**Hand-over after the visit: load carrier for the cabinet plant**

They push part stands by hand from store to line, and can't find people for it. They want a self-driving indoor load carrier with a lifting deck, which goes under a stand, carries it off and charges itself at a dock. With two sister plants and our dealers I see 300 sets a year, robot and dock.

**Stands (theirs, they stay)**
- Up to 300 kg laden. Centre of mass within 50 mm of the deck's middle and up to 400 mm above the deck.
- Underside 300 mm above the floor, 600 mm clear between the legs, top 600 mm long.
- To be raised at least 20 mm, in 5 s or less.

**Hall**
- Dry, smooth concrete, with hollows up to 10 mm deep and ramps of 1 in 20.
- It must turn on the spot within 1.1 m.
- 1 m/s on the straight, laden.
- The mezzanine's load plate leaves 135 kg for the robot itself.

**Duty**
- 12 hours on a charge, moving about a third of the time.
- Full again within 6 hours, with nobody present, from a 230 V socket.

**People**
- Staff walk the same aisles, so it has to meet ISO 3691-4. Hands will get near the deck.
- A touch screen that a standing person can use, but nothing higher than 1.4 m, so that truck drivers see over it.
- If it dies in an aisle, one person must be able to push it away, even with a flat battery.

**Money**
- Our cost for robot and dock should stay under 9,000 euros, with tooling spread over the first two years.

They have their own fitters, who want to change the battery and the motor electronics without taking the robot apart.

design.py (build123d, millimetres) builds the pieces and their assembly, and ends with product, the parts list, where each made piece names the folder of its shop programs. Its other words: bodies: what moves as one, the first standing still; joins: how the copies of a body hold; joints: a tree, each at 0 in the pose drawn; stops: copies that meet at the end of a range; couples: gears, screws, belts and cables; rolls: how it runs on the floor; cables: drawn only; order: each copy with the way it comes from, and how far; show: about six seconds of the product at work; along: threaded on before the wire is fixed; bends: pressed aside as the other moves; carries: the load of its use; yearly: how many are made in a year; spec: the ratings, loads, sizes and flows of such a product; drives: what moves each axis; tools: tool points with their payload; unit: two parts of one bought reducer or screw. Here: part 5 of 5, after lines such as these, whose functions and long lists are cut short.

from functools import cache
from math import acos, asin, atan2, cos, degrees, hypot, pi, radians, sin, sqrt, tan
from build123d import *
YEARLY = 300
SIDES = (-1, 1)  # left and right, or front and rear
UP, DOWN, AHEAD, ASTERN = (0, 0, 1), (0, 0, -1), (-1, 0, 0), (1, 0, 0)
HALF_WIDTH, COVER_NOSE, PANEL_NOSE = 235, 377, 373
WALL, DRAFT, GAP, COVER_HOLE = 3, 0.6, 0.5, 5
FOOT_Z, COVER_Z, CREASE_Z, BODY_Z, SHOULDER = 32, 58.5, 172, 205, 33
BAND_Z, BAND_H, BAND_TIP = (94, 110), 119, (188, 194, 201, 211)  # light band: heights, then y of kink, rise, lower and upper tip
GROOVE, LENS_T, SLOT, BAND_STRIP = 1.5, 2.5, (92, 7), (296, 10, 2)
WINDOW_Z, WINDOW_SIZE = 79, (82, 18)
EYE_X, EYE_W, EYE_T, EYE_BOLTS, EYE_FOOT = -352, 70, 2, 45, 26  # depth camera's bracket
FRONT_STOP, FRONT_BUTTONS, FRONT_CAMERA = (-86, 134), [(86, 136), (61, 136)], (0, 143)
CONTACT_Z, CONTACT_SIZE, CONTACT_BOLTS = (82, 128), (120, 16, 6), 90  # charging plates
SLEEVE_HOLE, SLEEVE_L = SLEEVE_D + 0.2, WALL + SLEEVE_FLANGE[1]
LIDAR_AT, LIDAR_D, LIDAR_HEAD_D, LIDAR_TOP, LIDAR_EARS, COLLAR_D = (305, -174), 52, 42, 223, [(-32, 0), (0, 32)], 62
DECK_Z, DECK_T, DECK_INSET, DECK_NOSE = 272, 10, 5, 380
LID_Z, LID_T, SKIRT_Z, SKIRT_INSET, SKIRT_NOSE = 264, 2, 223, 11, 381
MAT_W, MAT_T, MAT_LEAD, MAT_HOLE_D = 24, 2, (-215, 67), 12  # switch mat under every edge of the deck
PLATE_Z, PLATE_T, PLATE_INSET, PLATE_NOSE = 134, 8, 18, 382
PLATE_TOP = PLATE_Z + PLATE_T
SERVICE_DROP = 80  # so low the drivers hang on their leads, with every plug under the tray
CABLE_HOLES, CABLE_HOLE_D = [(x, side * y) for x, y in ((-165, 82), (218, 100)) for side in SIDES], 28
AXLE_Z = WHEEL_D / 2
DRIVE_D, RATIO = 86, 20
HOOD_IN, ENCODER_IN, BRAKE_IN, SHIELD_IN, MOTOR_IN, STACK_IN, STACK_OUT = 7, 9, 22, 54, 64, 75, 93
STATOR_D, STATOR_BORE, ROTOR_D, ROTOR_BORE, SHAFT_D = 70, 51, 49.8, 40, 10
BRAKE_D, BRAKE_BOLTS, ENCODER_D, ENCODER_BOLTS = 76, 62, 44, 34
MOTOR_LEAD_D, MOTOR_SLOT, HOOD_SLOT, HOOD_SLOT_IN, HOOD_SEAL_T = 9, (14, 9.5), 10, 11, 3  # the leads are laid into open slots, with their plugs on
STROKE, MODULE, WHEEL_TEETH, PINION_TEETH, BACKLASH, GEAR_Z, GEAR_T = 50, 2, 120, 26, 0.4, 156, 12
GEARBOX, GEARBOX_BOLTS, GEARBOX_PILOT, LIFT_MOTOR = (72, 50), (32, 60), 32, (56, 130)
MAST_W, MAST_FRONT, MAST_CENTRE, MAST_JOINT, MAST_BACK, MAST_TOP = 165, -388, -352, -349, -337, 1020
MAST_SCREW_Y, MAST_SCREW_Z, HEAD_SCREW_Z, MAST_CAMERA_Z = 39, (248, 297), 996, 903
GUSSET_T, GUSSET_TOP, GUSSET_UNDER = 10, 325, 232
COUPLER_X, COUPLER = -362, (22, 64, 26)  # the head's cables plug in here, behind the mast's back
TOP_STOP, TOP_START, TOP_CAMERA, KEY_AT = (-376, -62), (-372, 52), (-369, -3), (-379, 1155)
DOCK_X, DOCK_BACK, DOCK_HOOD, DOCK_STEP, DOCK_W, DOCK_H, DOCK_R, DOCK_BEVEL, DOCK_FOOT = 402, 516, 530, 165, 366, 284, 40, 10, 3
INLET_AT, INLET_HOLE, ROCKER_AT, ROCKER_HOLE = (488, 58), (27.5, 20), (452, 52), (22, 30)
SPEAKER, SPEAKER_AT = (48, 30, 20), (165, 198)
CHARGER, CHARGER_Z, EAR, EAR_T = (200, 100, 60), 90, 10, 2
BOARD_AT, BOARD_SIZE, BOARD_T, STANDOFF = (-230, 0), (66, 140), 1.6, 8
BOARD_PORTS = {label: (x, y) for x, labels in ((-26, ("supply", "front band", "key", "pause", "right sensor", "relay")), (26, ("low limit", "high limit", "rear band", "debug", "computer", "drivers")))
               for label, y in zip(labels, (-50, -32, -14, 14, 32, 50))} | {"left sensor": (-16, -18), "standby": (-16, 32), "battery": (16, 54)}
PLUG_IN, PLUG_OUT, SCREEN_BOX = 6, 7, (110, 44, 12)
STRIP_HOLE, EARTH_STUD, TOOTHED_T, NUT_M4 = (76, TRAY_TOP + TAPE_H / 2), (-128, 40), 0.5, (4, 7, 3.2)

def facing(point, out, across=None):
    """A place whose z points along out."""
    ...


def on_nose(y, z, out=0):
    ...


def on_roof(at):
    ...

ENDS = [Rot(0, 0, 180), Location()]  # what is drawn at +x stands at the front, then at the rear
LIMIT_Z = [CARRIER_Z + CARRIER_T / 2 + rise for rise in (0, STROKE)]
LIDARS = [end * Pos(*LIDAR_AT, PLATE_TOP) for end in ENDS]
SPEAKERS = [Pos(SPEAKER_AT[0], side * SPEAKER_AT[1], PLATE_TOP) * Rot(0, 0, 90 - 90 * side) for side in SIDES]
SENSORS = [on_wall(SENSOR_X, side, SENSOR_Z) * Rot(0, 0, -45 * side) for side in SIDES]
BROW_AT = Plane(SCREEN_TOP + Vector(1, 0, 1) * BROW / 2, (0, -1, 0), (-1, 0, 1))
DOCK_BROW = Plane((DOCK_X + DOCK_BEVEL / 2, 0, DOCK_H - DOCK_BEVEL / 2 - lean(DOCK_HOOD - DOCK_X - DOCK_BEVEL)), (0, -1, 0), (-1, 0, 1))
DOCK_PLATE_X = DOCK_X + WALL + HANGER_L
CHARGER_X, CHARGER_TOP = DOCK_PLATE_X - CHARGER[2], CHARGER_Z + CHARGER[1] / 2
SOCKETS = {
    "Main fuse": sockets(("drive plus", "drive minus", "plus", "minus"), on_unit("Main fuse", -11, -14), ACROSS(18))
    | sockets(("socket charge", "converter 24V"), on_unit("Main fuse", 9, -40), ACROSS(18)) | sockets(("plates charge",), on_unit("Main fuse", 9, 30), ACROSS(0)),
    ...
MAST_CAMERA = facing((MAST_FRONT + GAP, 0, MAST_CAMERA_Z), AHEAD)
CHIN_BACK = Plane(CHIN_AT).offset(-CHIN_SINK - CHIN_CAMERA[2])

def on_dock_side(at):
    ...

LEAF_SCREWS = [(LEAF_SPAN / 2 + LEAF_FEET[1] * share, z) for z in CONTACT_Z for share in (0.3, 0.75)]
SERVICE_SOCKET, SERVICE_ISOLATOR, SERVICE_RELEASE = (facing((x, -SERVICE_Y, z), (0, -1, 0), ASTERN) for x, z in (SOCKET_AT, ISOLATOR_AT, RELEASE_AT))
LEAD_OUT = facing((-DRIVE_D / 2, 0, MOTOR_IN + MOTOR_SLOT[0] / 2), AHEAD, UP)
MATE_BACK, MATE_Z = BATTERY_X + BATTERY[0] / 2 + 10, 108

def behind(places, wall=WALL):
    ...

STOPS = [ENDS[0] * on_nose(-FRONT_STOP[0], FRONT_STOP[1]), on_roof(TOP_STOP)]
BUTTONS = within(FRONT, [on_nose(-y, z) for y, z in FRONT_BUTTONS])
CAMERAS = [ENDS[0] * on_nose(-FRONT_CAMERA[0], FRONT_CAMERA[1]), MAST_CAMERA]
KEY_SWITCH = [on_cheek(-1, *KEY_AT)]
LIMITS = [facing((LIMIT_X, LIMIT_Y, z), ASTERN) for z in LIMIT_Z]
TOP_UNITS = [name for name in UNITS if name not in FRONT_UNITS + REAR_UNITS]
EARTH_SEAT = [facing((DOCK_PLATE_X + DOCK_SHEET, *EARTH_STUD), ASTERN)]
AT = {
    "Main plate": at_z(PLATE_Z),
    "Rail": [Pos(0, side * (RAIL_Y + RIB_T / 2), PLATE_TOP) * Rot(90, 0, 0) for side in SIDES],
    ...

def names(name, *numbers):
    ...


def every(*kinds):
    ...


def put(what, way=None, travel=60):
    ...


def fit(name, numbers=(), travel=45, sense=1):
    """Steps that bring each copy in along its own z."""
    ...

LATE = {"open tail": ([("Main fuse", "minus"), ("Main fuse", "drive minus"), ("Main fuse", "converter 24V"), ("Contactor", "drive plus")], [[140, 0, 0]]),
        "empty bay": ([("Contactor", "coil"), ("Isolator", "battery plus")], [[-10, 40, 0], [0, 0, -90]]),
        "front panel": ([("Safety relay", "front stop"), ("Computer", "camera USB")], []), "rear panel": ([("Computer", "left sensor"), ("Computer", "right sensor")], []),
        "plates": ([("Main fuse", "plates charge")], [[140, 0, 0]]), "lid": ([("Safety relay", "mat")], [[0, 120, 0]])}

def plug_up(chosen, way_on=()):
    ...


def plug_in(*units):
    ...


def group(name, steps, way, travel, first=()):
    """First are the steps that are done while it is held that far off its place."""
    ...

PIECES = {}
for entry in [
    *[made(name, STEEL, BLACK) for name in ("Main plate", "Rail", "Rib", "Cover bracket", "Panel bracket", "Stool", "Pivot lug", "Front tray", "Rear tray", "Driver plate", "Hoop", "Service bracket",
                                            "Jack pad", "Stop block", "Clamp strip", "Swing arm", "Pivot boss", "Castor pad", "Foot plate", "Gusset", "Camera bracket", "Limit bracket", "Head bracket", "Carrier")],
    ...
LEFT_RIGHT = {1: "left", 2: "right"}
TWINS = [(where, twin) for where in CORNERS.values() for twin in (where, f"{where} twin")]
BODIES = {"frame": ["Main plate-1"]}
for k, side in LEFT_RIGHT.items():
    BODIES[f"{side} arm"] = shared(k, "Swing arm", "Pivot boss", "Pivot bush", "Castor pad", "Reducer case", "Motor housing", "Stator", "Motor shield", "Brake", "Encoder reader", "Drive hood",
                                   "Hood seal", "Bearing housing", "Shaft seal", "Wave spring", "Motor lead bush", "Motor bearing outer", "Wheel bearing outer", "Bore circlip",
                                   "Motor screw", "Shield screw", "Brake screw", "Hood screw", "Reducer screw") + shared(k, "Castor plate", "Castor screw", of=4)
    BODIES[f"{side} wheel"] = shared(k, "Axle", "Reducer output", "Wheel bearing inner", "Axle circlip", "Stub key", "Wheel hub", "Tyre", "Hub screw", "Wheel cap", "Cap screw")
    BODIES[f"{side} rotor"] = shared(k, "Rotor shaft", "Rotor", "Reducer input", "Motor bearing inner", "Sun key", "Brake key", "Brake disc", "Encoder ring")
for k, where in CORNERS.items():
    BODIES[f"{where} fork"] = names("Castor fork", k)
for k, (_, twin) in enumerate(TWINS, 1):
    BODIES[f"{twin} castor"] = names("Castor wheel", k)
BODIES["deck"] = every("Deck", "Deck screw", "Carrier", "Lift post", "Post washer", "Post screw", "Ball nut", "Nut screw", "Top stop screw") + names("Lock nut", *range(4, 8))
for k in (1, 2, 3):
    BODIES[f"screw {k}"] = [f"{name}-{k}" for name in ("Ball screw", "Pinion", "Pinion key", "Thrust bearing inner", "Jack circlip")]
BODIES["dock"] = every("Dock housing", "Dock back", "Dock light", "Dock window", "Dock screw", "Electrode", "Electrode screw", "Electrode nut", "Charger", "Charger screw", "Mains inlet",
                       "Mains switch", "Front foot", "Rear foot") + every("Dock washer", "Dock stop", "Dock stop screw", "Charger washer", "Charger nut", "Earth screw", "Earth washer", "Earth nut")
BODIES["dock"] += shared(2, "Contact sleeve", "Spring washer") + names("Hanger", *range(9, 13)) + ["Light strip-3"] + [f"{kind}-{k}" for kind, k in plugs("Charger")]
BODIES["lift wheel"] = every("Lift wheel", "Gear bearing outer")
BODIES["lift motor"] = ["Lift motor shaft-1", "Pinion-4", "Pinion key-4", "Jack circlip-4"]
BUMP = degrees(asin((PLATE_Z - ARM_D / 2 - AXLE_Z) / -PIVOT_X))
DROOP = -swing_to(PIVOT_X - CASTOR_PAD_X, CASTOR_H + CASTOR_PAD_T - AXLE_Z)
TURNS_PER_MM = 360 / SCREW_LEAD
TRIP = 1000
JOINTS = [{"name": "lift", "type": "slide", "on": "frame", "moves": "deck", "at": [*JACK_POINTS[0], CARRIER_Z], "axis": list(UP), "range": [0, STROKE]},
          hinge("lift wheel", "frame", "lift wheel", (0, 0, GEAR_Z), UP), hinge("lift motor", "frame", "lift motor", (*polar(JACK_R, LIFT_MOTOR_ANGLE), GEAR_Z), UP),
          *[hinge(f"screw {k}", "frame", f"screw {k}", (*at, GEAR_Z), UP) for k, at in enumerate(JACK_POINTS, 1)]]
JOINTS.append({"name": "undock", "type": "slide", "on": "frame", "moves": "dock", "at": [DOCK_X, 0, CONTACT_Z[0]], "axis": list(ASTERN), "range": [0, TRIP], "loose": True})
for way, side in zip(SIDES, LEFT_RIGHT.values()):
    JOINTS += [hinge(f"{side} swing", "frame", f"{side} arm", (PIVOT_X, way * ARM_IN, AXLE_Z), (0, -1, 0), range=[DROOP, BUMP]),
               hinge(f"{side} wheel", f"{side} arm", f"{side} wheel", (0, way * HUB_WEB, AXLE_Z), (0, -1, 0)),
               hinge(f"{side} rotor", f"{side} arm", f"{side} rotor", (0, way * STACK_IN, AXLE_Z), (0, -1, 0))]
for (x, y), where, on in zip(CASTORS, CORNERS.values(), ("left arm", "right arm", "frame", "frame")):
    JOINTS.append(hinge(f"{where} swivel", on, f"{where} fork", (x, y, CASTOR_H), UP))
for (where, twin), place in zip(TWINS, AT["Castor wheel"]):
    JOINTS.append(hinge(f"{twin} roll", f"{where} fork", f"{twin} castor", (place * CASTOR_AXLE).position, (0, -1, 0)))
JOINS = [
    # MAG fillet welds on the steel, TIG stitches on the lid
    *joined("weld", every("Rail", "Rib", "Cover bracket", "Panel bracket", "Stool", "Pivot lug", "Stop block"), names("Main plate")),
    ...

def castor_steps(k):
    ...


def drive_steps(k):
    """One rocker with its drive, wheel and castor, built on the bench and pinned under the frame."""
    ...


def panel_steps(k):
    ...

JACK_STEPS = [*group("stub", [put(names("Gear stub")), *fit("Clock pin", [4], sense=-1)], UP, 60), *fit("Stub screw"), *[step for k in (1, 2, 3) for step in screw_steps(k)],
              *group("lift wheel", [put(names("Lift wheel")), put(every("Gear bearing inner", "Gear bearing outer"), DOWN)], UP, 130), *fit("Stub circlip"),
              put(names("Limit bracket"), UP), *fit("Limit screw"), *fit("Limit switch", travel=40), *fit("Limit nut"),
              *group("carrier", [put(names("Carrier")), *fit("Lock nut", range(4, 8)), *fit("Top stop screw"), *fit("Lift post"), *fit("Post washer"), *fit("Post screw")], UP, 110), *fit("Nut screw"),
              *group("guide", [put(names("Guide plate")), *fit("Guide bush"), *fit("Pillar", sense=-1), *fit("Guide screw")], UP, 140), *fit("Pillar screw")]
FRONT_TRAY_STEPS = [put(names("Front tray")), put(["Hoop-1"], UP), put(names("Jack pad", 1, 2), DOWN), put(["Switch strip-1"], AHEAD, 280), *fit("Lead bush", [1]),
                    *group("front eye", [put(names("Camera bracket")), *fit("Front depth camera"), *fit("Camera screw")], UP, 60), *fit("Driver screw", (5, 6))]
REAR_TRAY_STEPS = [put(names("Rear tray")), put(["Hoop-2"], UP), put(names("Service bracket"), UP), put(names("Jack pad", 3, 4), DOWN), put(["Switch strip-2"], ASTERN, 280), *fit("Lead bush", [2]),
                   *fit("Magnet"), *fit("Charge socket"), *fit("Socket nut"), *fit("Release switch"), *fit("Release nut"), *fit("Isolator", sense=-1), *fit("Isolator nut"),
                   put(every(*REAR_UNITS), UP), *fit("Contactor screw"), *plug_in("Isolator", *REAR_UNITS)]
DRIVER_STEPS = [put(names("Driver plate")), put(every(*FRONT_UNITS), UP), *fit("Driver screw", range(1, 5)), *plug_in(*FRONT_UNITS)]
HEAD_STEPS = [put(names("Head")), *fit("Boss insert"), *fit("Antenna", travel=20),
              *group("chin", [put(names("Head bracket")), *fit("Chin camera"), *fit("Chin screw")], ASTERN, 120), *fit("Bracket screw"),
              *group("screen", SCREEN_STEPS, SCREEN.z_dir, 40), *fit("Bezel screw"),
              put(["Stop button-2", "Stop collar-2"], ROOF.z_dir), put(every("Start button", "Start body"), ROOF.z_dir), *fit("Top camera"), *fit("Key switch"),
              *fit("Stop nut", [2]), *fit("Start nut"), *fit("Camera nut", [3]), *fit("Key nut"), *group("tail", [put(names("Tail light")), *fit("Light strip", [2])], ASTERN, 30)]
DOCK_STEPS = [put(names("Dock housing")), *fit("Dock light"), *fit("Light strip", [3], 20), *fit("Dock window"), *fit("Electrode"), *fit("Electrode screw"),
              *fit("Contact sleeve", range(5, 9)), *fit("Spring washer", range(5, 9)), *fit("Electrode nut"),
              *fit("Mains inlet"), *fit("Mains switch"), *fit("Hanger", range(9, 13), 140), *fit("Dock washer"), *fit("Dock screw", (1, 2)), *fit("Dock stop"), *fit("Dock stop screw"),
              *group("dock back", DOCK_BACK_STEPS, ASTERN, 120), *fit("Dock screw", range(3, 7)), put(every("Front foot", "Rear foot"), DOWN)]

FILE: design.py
# Main plate, trays, arms, mast foot and lid are welded up and coated first; their welded pieces go in here where each is first needed
# The harness is laid and plugged while the body is still open all round. The drivers are plugged as they hang under their bay, and the battery goes in after the harness
ORDER = [
    put(names("Main plate")), put(every("Stool", "Pivot lug", "Stop block"), DOWN), put(every("Cover bracket", "Panel bracket"), UP), put(names("Rib"), UP), put(names("Rail"), UP), *fit("Grommet"),
    *castor_steps(3), *castor_steps(4), *fit("Lock nut", (1, 2, 3)), *fit("Rest screw"), put(every("Lift motor", "Lift motor shaft"), DOWN), *fit("Gearbox screw"),
    *fit("Pinion key", [4], 10), *fit("Pinion", [4]), *fit("Jack circlip", [4]), put(names("Battery connector"), DOWN), *fit("Connector screw"), *JACK_STEPS, *fit("Buffer"), *fit("Pad buffer"),
    *drive_steps(1), *drive_steps(2), *fit("Hanger", range(1, 9), sense=-1), *fit("Hanger screw"),
    *group("front tray", FRONT_TRAY_STEPS, DOWN, 120), *group("rear tray", REAR_TRAY_STEPS, DOWN, 140), *fit("Tray screw"),
    put(every(*TOP_UNITS, "Speaker", "Lidar"), UP), *fit("Unit screw"), *fit("Standoff"), *fit("Chassis board"), *fit("Board screw"), *fit("Cable clip"),
    *group("mast foot", [put(names("Foot plate")), put(names("Gusset"), UP)], UP, 60), *fit("Foot screw"), *fit("Mast coupler"), *fit("Coupler screw"), *fit("Cover post"),
    *plug_in(*TOP_UNITS), *plug_up(*LATE["open tail"]), *plug_up(*LATE["empty bay"]),
    *group("drivers", DRIVER_STEPS, DOWN, SERVICE_DROP), put(names("Battery"), DOWN, 120), *fit("Bay screw"),
    {"put": ["End cover-1"], "path": [[0, 0, LIDAR_TOP - BODY_Z + WALL + 1], [-160, 0, 0]]}, *panel_steps(1), *panel_steps(2), put(["End cover-2"], UP, 170),
    *fit("Leg screw"), *fit("Cover top screw"), *fit("Notch cover"),
    *group("lid", [put(names("Lid")), *[put(names(name, k), DOWN) for name in ("Neck", "Skirt") for k in (1, 2)], *fit("Pinch mat")], UP, 140), *fit("Lid screw"), *plug_up(*LATE["lid"]),
    put(names("Left cover"), (0, -1, 0), 100), put(names("Right cover"), (0, 1, 0), 100), *fit("Cover screw"),
    *fit("Hatch"), *[put(names("Arch trim", k), (0, side, 0)) for k, side in enumerate(SIDES, 1)], *fit("Trim screw"),
    *[put(names("Bumper", k), (end, 0, 0), 280) for k, end in enumerate(SIDES, 1)], put(names("Clamp strip"), DOWN), *fit("Clamp screw"),
    *group("mast", [put(names("Mast")), *fit("Camera", [2]), *fit("Camera nut", [2])], UP, 120), *fit("Mast screw", range(1, 5)),
    *group("head", HEAD_STEPS, UP, 60), *fit("Mast screw", (5, 6)), *plug_in("Mast coupler"), put(names("Mast back"), ASTERN), *fit("Back screw"), *fit("Deck"), *fit("Deck screw"),
    *group("dock", DOCK_STEPS, ASTERN, 100),
]

# ---------------------------------------------------------------- cables

BEND, LANE_Y, LANE_Z, LANE_PITCH, LOOP_Z = 3.5, 182.5, 182, 6, 110  # bend radius in diameters; the lanes along the rails; the top of the drivers' loops
RED, BLACK_LEAD, GREY, BLUE, YELLOW, MOTOR_LEAD, EARTH = "red rubber", "black rubber", "grey rubber", "blue rubber", "yellow rubber", "orange rubber", "green rubber"


def cable(d, finish, start, *corners, body="frame", leaves=None):
    """Straight runs with a bend at each corner. It leaves its start and meets its end along their z; leaves names the body of its start."""
    *corners, end = corners
    inner, r = [Vector(c) for c in corners], BEND * d

    def first_bend(place, toward):
        out = place.z_axis.direction
        return place.position + out * max((toward - place.position).dot(out) if inner else 0, r + 0.5)

    line = [start.position, first_bend(start, (inner or [end.position])[0]), *inner, first_bend(end, (inner or [start.position])[-1]), end.position]
    for k, beside in ((-2, -3), (1, 2)):  # a corner close by serves as the first bend
        if inner and (line[k] - line[beside]).length < r:
            del line[k]
    line = [line[0], *(b for a, b, c in zip(line, line[1:], line[2:]) if (b - a).get_angle(c - b) > 1), line[-1]]
    ways = [(b - a).normalized() for a, b in zip(line, line[1:])]
    stations = [(line[0], ways[0])]
    for at, a, b in zip(line[1:], ways, ways[1:]):
        setback = r * tan(radians(a.get_angle(b)) / 2)
        stations += [(at - a * setback, a), (at + b * setback, b)]
    stations.append((line[-1], ways[-1]))
    through = [[body, [round(c, 2) for c in at], [round(c, 3) for c in way]] for at, way in stations]
    for station in through[:2] if leaves else []:
        station[0] = leaves
    return {"d": d, "finish": finish, "through": through}


def port(unit, label):
    return SOCKETS[unit][label] * Pos(0, 0, PLUG_OUT)


def over(place, z):
    return place.position.X, place.position.Y, z

def board(label):
    return Pos(*BOARD_AT, PLATE_TOP + STANDOFF + BOARD_T) * Pos(*BOARD_PORTS[label], 0)


def tail(place, depth):
    """The lead of a panel-mounted part, straight out of its back."""
    return behind([place], depth)[0]


def lug(place, depth, r, out=UP):
    """The lead of a panel-mounted part, out of the side of its barrel."""
    return facing((place * Pos(0, 0, -depth)).position + Vector(out) * r, out)


def lane(side, k, x0, x1):
    """The k-th place in the bundle that runs through the clips of a rail."""
    return [(x, side * (LANE_Y + LANE_PITCH * (k % 3)), LANE_Z + LANE_PITCH * (k // 3)) for x in (x0, x1)]


def down_the_mast(y, label):
    """From the head to a socket of the coupler."""
    end = port("Mast coupler", label)
    return (MAST_CENTRE - 6, y, 1090), (MAST_CENTRE - 6, y, 500), over(end, 400), end


def from_the_mast(label):
    """The coupler's own lead under that socket."""
    start = tail(SOCKETS["Mast coupler"][label], COUPLER[2])
    return start, over(start, GUSSET_UNDER)


def through_plate(hole, dx, dy, above, below):
    """Down through a grommet, so far from its middle."""
    x, y = CABLE_HOLES[hole]
    return [(x + dx, y + dy, z) for z in (above, below)]


def service_loop(hole, dx, dy, above, turn, end):
    """Down through a grommet, out to its turn and back to a driver: long enough for the drivers to hang under their bay."""
    return *through_plate(hole, dx, dy, above, LOOP_Z), (*turn, LOOP_Z), (*turn, end.position.Z), end


def heavy_lane(level, label):
    """Up through the plate behind the battery, along the left rail, and down ahead of the drives: clear of all that swings or turns."""
    z, spread, end = LANE_Z + LANE_PITCH * level, 7 * level - 3.5, port("Wheel driver", label)
    return *through_plate(2, -3, spread, z, 110)[::-1], *lane(-1, 3 * level, CABLE_HOLES[2][0] - 3, -196), *service_loop(0, -3, spread, z, (-236, end.position.Y), end)


def drive_leads(way, side):
    """Each leaves its rocker in a high loop, which takes up the swing and lets the drivers hang under their bay."""
    thin = (("brake", BLACK_LEAD, BRAKE_D / 2, BRAKE_IN + 13), ("encoder", GREY, ENCODER_D / 2, ENCODER_IN + 7))
    y = LEAD_OUT.position.Z
    return [cable(MOTOR_LEAD_D, MOTOR_LEAD, facing((2 - STATOR_D / 2, way * y, AXLE_Z), AHEAD), (-72, way * y, AXLE_Z), (-84, way * y, 126), port("Wheel driver", f"{side} motor"), leaves=f"{side} arm"),
            *[cable(4, finish, facing((-r, way * y, AXLE_Z), AHEAD), (-62, way * y, AXLE_Z), (-62, way * y, 122), port("Wheel driver", f"{side} {name}"), leaves=f"{side} arm") for name, finish, r, y in thin]]


def sensor_lead(end, k):
    return end * lug(SENSORS[k], 7.5, 4)


def lidar_lead(k, z):
    return LIDARS[k] * facing((-LIDAR_D / 2, 0, z), AHEAD)


def battery_lead(y):
    return facing((MATE_BACK, y, MATE_Z), ASTERN)


def plate_lead(z):
    return tail(on_nose(-CONTACT_BOLTS / 2, z), SLEEVE_L + 2.7)


def band_lead(end, y):
    return end * tail(on_nose(y, sum(BAND_Z) / 2), WALL + BAND_STRIP[2])


def strip_lead(end):
    return facing((end * (PANEL_NOSE - WALL), *STRIP_HOLE), (-end, 0, 0))


def in_dock(d, finish, *stations):
    return cable(d, finish, *stations, body="dock")


INLET_TAIL, ROCKER_TAIL = (tail(on_dock_side(at), 20) for at in (INLET_AT, ROCKER_AT))
# Rails
#   25.2 V, 60 A   battery (1512 Wh: 80 W standing and 40 W of driving last 12.6 h), through the isolator behind the hatch, the main fuse and the contactor:
#                  the wheel driver's power stage, which holds its draw to 60 A; 8 mm2 silicone leads
#   25.2 V, 15 A   fused outlet of the wheel driver, and so behind the contactor: the lift driver's power stage (8 A rated); 2 x 1.5 mm2
#   25.2 V, 10 A   branch fuse: converter, and through it the safety relay with both lidars and the contactor's coil, the release unit's charger, and
#                  the drivers' logic, encoders and brakes, which so stay alive after a stop
#   12 V, 8 A      converter: computer with switch and rear corner sensors (2.5 A), panel computer (1.2 A), chassis board with light bands (0.8 A)
#   3.3 V, 5 V     regulator on the chassis board (0.06 A); USB ports of the two computers feed the cameras (0.5 A each)
#   24 V, 1.3 A    release unit, from its own battery: both wheel brakes for 40 minutes, also with the main battery flat, tripped or isolated
#   29.4 V, 15 A   dock's charger or the socket behind the hatch (2 x 2.5 mm2), through the 20 A branch fuse. Each input has an ideal diode, so that plates and
#                  socket are never live from within, and a resistor that the charger's probe finds, also with the key off or the battery flat
#   230 V, 2.5 A   from the dock's inlet
# Loads and inputs; each cable holds all cores of its part
#   wheel motors, brakes, encoders   wheel driver, one channel a side with its brake output, which holds at half voltage; orange (3 x 2.5 mm2 and Hall cores), black and grey loops
#   lift motor, brake, encoder       lift driver; one orange hybrid cable, 3 x 1.5 mm2. Its CAN and the supply of its logic come from the wheel driver
#   key                              chassis board: it enables battery and converter. Turned off, it has the computers shut down, and then the battery's output goes dead
#   release switch                   behind the hatch, and latching, so that one person can push the robot. Two NO contacts switch both poles of the release unit to
#                                    the brakes; two NC contacts go on to the safety relay, which keeps the contactor open meanwhile
#   stop buttons, switch strips,     safety relay, two channels, yellow cables. The drivers brake at 1.0 m/s2; then it drops the contactor and the torque
#   lidars' fields                   of both drivers, and the brakes close
#   start button                     one contact to the panel computer, the other to the relay's monitored reset: after a stop button, a bumper or the brake release,
#                                    nothing moves until it is pressed and let go
#   speed and direction              both encoders, looped through the wheel driver to the relay, which chooses each lidar's field over four cores of its yellow cable:
#                                    1.4 m ahead at 1.2 m/s (the stop takes 0.9, down a ramp 1.3), 0.5 m at 0.7, 0.15 m and only as wide as the body at 0.3 (under racks), or round
#                                    the body for turning; the trailing lidar looks no further than the bumper. The chassis board may ask for the creep field, which
#                                    leaves out the dock behind the tail; the relay grants it only astern and up to 0.1 m/s, and the bumper then guards the tail
#   pinch mat                        safety relay: it stops the lift and bars lowering; the deck can still be raised
#   limit switches, front buttons    inputs of the chassis board, grey cables; the buttons ask for a pause and for standby, and move nothing
#   corner sensors, light bands      a cable each: front sensors (CAN) and both bands (12 V and a switched return for each colour) to the chassis board, rear sensors to the computer
#   lidars, panel computer           Ethernet, blue cables; the switch has its 12 V from the computer
#   front cameras, speakers          computer;  cameras in mast and head, and head lights: panel computer
# The plugs on the chassis board's headers, the ring lugs and tabs on screws and mains parts, and the ties that hold the leads
# behind the hatch to the outer hanger and to each other, aren't drawn
CABLES = [
    # power of the drives
    cable(6, RED, battery_lead(22), (240, 22, 108), (232, -50, 91), (215, -127, 83), (221, -187, 54), (163, -193, 52), port("Isolator", "battery plus")),
    cable(6, RED, port("Isolator", "fuse plus"), (145, -193, 43), (199, -201, 51), (229, -170, 99), (237, -131, 94), (248, -70, 95), (291, 11, 116), port("Main fuse", "plus")),
    cable(6, BLACK_LEAD, battery_lead(40), over(port("Main fuse", "minus"), MATE_Z), port("Main fuse", "minus")),
    cable(6, RED, port("Main fuse", "drive plus"), over(port("Main fuse", "drive plus"), port("Contactor", "plus").position.Z), port("Contactor", "plus")),
    cable(6, RED, port("Contactor", "drive plus"), (247, -60, 80), *heavy_lane(0, "drive plus")),
    cable(6, BLACK_LEAD, port("Main fuse", "drive minus"), (262, 4, 104), (230, -56, 106), *heavy_lane(1, "drive minus")),
    *[lead for way, side in zip(SIDES, LEFT_RIGHT.values()) for lead in drive_leads(way, side)],
    cable(6, BLACK_LEAD, port("Wheel driver", "lift 24V"), (-172, -20, FOOT_Z + 13), port("Lift driver", "supply 24V")),
    cable(3, GREY, port("Wheel driver", "lift"), (-172, 20, FOOT_Z + 13), port("Lift driver", "link")),
    cable(8, MOTOR_LEAD, facing((-290, 0, PLATE_Z - LIFT_MOTOR[0] - 2), DOWN), (-290, 0, 44), (-264, 51, 44), (-264, 51, 104), port("Lift driver", "motor")),
    # charging; the plates' leads are long enough to be plugged while the panel is held 100 mm off
    cable(4, RED, plate_lead(CONTACT_Z[0]), (348, -45, 84), (350, 66, 84), (346, 66, 114), (332, 30, 112), port("Main fuse", "plates charge") * Pos(4, 0, 0)),
    cable(4, BLACK_LEAD, plate_lead(CONTACT_Z[1]), (348, -45, 126), (356, 74, 126), (320, 74, 124), (324, 30, 116), port("Main fuse", "plates charge") * Pos(-4, 0, 0)),
    cable(8, BLACK_LEAD, lug(SERVICE_SOCKET, 13, 9.5, (0.8, 0.6, 0)), (219, -172, 113), (232, -108, 84), (295, -64, 92), port("Main fuse", "socket charge")),
    # control supply
    cable(5, BLACK_LEAD, port("Main fuse", "converter 24V"), (300, -10, 126), (236, -46, 124), *through_plate(2, 5, 3, 194, 114)[::-1], *lane(-1, 7, 223, -220), port("Converter", "supply 24V")),
    cable(4, BLACK_LEAD, port("Converter", "drivers 24V"), *service_loop(0, 5, -3, 204, (-80, -103), port("Wheel driver", "logic 24V"))),
    cable(4, BLACK_LEAD, port("Converter", "computer 12V"), *lane(-1, 4, -244, 250), (276, -110, 168), port("Computer", "supply 12V")),
    cable(4, BLACK_LEAD, port("Converter", "relay 24V"), (-228, 0, 188), port("Safety relay", "supply 24V")),
    cable(4, BLACK_LEAD, port("Converter", "board 12V"), (-250, -77, 188), board("supply")),
    cable(4, BLACK_LEAD, *from_the_mast("supply 12V"), (-300, -12, 196), (-266, -20, 194), (-274, -122, 192), port("Converter", "panel 12V")),
    cable(3, BLACK_LEAD, port("Computer", "switch 12V"), (286, 90, 162), (288, 90, 186), port("Ethernet switch", "supply 12V")),
    # brake release
    cable(4, BLACK_LEAD, port("Converter", "release 24V"), (-244, -132, 200), (-266, -148, 194), port("Release unit", "supply 24V")),
    cable(4, GREY, lug(SERVICE_RELEASE, 23, 8, ASTERN), (216, -187, 87), (214, -140, 112), *through_plate(2, 5, -4, 176, 114)[::-1], (217, -194, 176), *lane(-1, 2, 186, -256), (-282, -213, 190), port("Release unit", "switch")),
    cable(3, BLACK_LEAD, port("Release unit", "brakes"), (-266, -110, 196), (-240, -86, 208), *service_loop(0, 5, 3, 210, (-80, -97), port("Wheel driver", "release"))),
    cable(3, YELLOW, port("Release unit", "relay"), (-260, -76, 197), (-243, -49, 205), (-250, 82, 215), port("Safety relay", "release")),
    # stop circuit
    cable(3, YELLOW, lug(STOPS[0], 24, 8), (-349, -86, 180), (-300, -80, 178), (-266, -56, 176), (-266, 90, 176), (-272, 122, 186), port("Safety relay", "front stop")),
    cable(3, YELLOW, *from_the_mast("stop"), (-300, -24, 202), (-240, -24, 202), (-240, 90, 202), port("Safety relay", "top stop")),
    cable(3, YELLOW, *from_the_mast("reset"), (-300, 24, 199), (-234, 24, 198), (-226, 100, 200), port("Safety relay", "reset")),
    cable(3, YELLOW, strip_lead(-1), (-352, *STRIP_HOLE), (-352, STRIP_HOLE[0], 184), (-300, 80, 186), (-286, 136, 186), port("Safety relay", "front strip")),
    cable(3, YELLOW, strip_lead(1), (352, *STRIP_HOLE), (352, STRIP_HOLE[0], 182), (340, 120, 186), (310, 166, 192), *lane(1, 8, 266, -232), port("Safety relay", "rear strip")),
    cable(4, YELLOW, lidar_lead(0, 34), (-267, 173, 176), (-251, 163, 194), port("Safety relay", "front lidar")),
    cable(4, YELLOW, lidar_lead(1, 34), (264, -174, 176), *lane(-1, 1, 236, -208), (-208, -156, 184), (-208, -124, 214), (-228, 100, 214), port("Safety relay", "rear lidar")),
    cable(3, YELLOW, facing((*MAT_LEAD, LID_Z + LID_T), DOWN), (*MAT_LEAD, 240), (-216, 136, 224), port("Safety relay", "mat")),
    cable(3, YELLOW, port("Safety relay", "coil"), *lane(1, 6, -216, 214), *through_plate(3, -4, 4, 194, 112), (216, 76, 76), (216, 30, 70), port("Contactor", "coil")),
    cable(3, YELLOW, port("Safety relay", "drivers"), *service_loop(1, 3, 0, 198, (-76, 99), port("Wheel driver", "relay"))),
    cable(3, YELLOW, port("Safety relay", "speed"), *service_loop(1, 3, 5, 204, (-76, 104), port("Wheel driver", "speed"))),
    cable(3, YELLOW, port("Safety relay", "lift"), *service_loop(1, -5, 0, 192, (-240, 66), port("Lift driver", "relay"))),
    cable(3, GREY, port("Safety relay", "board"), (-252, 77, 186), board("relay")),
    # chassis board
    cable(3, GREY, board("drivers"), *service_loop(1, 3, -5, 176, (-76, 94), port("Wheel driver", "board"))),
    cable(3, GREY, board("computer"), (-204, 32, 188), *lane(1, 3, -203, 204), (204, 60, 180), (206, 0, 162), port("Computer", "board")),
    *[cable(3, GREY, tail(switch, 24), over(board(label), z), board(label)) for switch, z, label in zip(LIMITS, (LIMIT_Z[0], LIMIT_Z[1] - 24), ("low limit", "high limit"))],
    cable(3, GREY, lug(BUTTONS[1], 21, 8), (-352, 61, 168), (-270, 56, 168), (-258, 20, 170), board("pause")),
    cable(3, GREY, lug(BUTTONS[0], 21, 8), (-352, 86, 167), (-300, 72, 172), (-250, 58, 170), board("standby")),
    cable(3, GREY, *from_the_mast("key"), (-300, 0, 184), board("key")),
    cable(3, GREY, battery_lead(58), (230, 59, 104), (227, 80, 112), *through_plate(3, 3, -4, 164, 116)[::-1], (222, 148, 188), (218, 195, 176), *lane(1, 2, 190, -160), (-196, 193, 174), (-199, 110, 172), (-205, 72, 168), board("battery")),
    cable(4, GREY, band_lead(ENDS[0], 28), (-345, -28, 102), (-345, -28, 170), (-290, -28, 170), board("front band")),
    cable(4, GREY, band_lead(ENDS[1], 90), (346, 90, 102), (346, 90, 181), (305, 158, 181), *lane(1, 4, 270, -210), (-211, 70, 183), (-211, 10, 181), board("rear band")),
    cable(2, GREY, sensor_lead(ENDS[0], 1), (-326, -206, 162), (-346, -172, 164), (-330, -120, 166), (-280, -90, 166), (-250, -66, 170), (-244, -40, 172), board("left sensor")),
    cable(2, GREY, sensor_lead(ENDS[0], 0), (-326, 206, 162), (-346, 172, 164), (-330, 126, 166), (-272, 70, 184), (-262, 40, 184), board("right sensor")),
    # computer
    cable(2, GREY, sensor_lead(ENDS[1], 0), (326, -206, 162), (346, -172, 164), (316, -116, 162), port("Computer", "left sensor")),
    cable(2, GREY, sensor_lead(ENDS[1], 1), (322, 204, 162), (316, 130, 162), port("Computer", "right sensor")),
    cable(4, BLUE, port("Computer", "switch LAN"), (221, 60, 162), (221, 80, 186), (228, 112, 188), port("Ethernet switch", "computer LAN")),
    cable(4, BLUE, lidar_lead(1, 20), (258, -174, 164), (256, -130, 162), port("Computer", "lidar LAN")),
    cable(4, BLUE, lidar_lead(0, 20), (-268, 174, 162), (-248, 188, 172), *lane(1, 1, -226, 256), (288, 156, 190), port("Ethernet switch", "lidar LAN")),
    cable(4, BLUE, *from_the_mast("switch LAN"), (-300, 12, 194), (-224, 12, 194), *lane(1, 7, -224, 260), port("Ethernet switch", "panel LAN")),
    cable(3.5, BLACK_LEAD, facing((EYE_X, 0, WINDOW_Z - 1), ASTERN), (-338, 0, WINDOW_Z - 1), (-338, -18, 120), (-338, -18, 188), (-330, -60, 190), (-306, -130, 190), *lane(-1, 8, -300, 262), (296, -112, 172),
          port("Computer", "depth camera USB")),
    cable(3, BLACK_LEAD, tail(CAMERAS[0], 18), (-342, 0, FRONT_CAMERA[1]), (-342, 16, 180), (-334, 54, 194), (-258, 56, 196), (-246, 54, 209), (-200, 54, 209), (-197, 90, 182), *lane(1, 0, -197, 196),
          (196, 40, 178), (198, -20, 162), port("Computer", "camera USB")),
    cable(2, BLACK_LEAD, SPEAKERS[0] * Pos(-14, 0, SPEAKER[2]), (206, -198, 174), (232, -186, 172), (234, -120, 174), (226, -56, 162), port("Computer", "left speaker")),
    cable(2, BLACK_LEAD, SPEAKERS[1] * Pos(14, 0, SPEAKER[2]), (206, 198, 174), (232, 186, 172), (232, 120, 174), (212, 70, 172), (218, 20, 162), port("Computer", "right speaker")),
    # mast
    cable(4, BLACK_LEAD, port("Screen", "supply 12V"), *down_the_mast(-14, "supply 12V")),
    cable(4, BLUE, port("Screen", "switch LAN"), *down_the_mast(12, "switch LAN")),
    cable(3, YELLOW, tail(STOPS[1], 28), (TOP_STOP[0], TOP_STOP[1], 1195), (MAST_CENTRE - 6, -27, 1130), *down_the_mast(-27, "stop")),
    cable(3, GREY, tail(KEY_SWITCH[0], 28), (KEY_AT[0], -36, KEY_AT[1]), (MAST_CENTRE - 6, -8, 1125), *down_the_mast(-8, "key")),
    cable(3, YELLOW, lug(on_roof(TOP_START), 24, 11, (0, -1, 0)), (TOP_START[0], 27, 1225), (MAST_CENTRE - 6, 27, 1130), *down_the_mast(27, "reset")),
    # head
    cable(2, BLACK_LEAD, AT["Antenna"][0] * Pos(0, 0, 1), port("Screen", "antenna")),
    cable(3, GREY, tail(on_roof(TOP_START), 28), port("Screen", "start")),
    cable(3, BLACK_LEAD, tail(on_roof(TOP_CAMERA), 18), port("Screen", "top camera USB")),
    cable(2, GREY, tail(BROW_AT.location * Pos(-20, 0, 0), WALL + 2), (-386, 20, 1205), (-392, 0, 1153), port("Screen", "brow")),
    cable(2, GREY, AT["Light strip"][1] * Pos(-28, 0, 2), port("Screen", "tail")),
    cable(3, BLACK_LEAD, tail(CHIN_BACK.location, 0), port("Screen", "chin camera USB")),
    cable(3, BLACK_LEAD, tail(MAST_CAMERA, 18), (MAST_CENTRE - 6, 0, MAST_CAMERA_Z), (MAST_CENTRE - 6, 0, 1080), port("Screen", "mast camera USB")),
    # dock: live and neutral through the switch, earth to its stud on the back, and from there to the charger's case
    *[in_dock(2.5, finish, INLET_TAIL * Pos(0, y, 0), ROCKER_TAIL * Pos(0, y, 0)) for y, finish in ((-5, "brown rubber"), (5, BLUE))],
    in_dock(2.5, EARTH, INLET_TAIL * Pos(7, 0, 0), (DOCK_PLATE_X - 24, -144, 54), tail(EARTH_SEAT[0], 12)),
    in_dock(2.5, EARTH, lug(EARTH_SEAT[0], 10, 2), (DOCK_PLATE_X - 8.5, EARTH_STUD[0], 64), facing((DOCK_PLATE_X - 8.5, -CHARGER[0] / 2, 64), (0, -1, 0))),
    in_dock(4, BLACK_LEAD, ROCKER_TAIL * Pos(-6, 0, 0), facing((CHARGER_X + 10, -CHARGER[0] / 2, 64), (0, -1, 0))),
    *[in_dock(4, finish, port("Charger", "electrodes charge") * Pos(4 * way, 0, 0), (DOCK_X + 10, 40, sum(CONTACT_Z) / 2 + 4 * way), (DOCK_X + 10, 70, z), facing((DOCK_X + 10, LEAF_SCREWS[0][0] - 2, z), (0, -1, 0)))
      for way, finish, z in zip(SIDES, (RED, BLACK_LEAD), CONTACT_Z)],
    in_dock(2, GREY, tail(DOCK_BROW.location, WALL + 2), port("Charger", "light")),
]

product = {
    "name": "Lifting load carrier with charging dock",
    "yearly": YEARLY,
    "pieces": PIECES,
    "bodies": BODIES,
    "joins": JOINS,
    "joints": JOINTS,
    "stops": [*[{"joint": f"{side} swing", "at": BUMP, "between": [f"Swing arm-{k}", "Main plate-1"]} for k, side in LEFT_RIGHT.items()],
              *[{"joint": f"{side} swing", "at": DROOP, "between": [f"Castor pad-{k}", f"Stop block-{k}"]} for k, side in LEFT_RIGHT.items()],
              {"joint": "lift", "at": 0, "between": ["Carrier-1", "Rest screw-1"]}, {"joint": "lift", "at": STROKE, "between": ["Top stop screw-1", "Guide plate-1"]}],
    "bends": [[f"{buffer}-{k}", f"{rocker}-{k}"] for k in LEFT_RIGHT for buffer, rocker in (("Buffer", "Swing arm"), ("Pad buffer", "Castor pad"))],
    "couples": [
        *[{"follows": f"{side} rotor", "drive": f"{side} wheel", "ratio": RATIO, "between": [f"Reducer input-{k}", f"Reducer output-{k}"], "unit": True} for k, side in LEFT_RIGHT.items()],
        {"follows": "screw 1", "drive": "lift", "ratio": -TURNS_PER_MM, "between": ["Ball screw-1", "Ball nut-1"], "unit": True},
        {"follows": "lift wheel", "drive": "screw 1", "ratio": -PINION_TEETH / WHEEL_TEETH, "between": ["Lift wheel-1", "Pinion-1"]},
        *[{"follows": joint, "drive": "lift wheel", "ratio": -WHEEL_TEETH / PINION_TEETH, "between": [f"Pinion-{k}", "Lift wheel-1"]} for k, joint in ((2, "screw 2"), (3, "screw 3"), (4, "lift motor"))],
    ],
    # Wheels: 1.25 N m x 20 x 0.93; 3000 rpm / 20 gives 1.2 m/s. Lift: 4.5 N m x 2 pi x 0.85 / 5 mm; 180 rpm gives 15 mm/s.
    "drives": [*[{"joint": f"{side} wheel", "by": [f"Stator-{k}", f"Rotor-{k}"], "rated": 23, "peak": 60, "speed": 900, "brake": True} for k, side in LEFT_RIGHT.items()],
               {"joint": "lift", "by": ["Lift motor-1", "Lift motor shaft-1"], "rated": 4800, "peak": 9000, "speed": 15, "brake": True}],
    "tools": [{"on": "Deck-1", "at": [0, 0, DECK_Z + DECK_T], "payload_kg": 300}],
    "rolls": {"along": list(AHEAD), "wheels": [*[[f"{side} wheel", f"Tyre-{k}"] for k, side in LEFT_RIGHT.items()], *[[f"{twin} roll", f"Castor wheel-{k}"] for k, (_, twin) in enumerate(TWINS, 1)]]},
    "carries": [{"on": ["Deck-1"], "newtons": 2943}],
    "cables": CABLES,
    "order": ORDER,
    "show": [{"light": True, "seconds": 0.4}, {"move": {"roll": TRIP / 2, "undock": TRIP / 2}, "seconds": 1.2}, {"move": {"lift": STROKE}, "seconds": 1.2},
             {"move": {"roll": TRIP, "undock": TRIP}, "seconds": 1.2}, {"move": {"lift": 0}, "seconds": 1.2}, {"move": {"roll": 0, "undock": 0}, "seconds": 1.6}],
    "spec": {"size": [None, 506, 1270], "grams": 120000 + 4500, "volts": 25.2, "run_hours": 12},
}
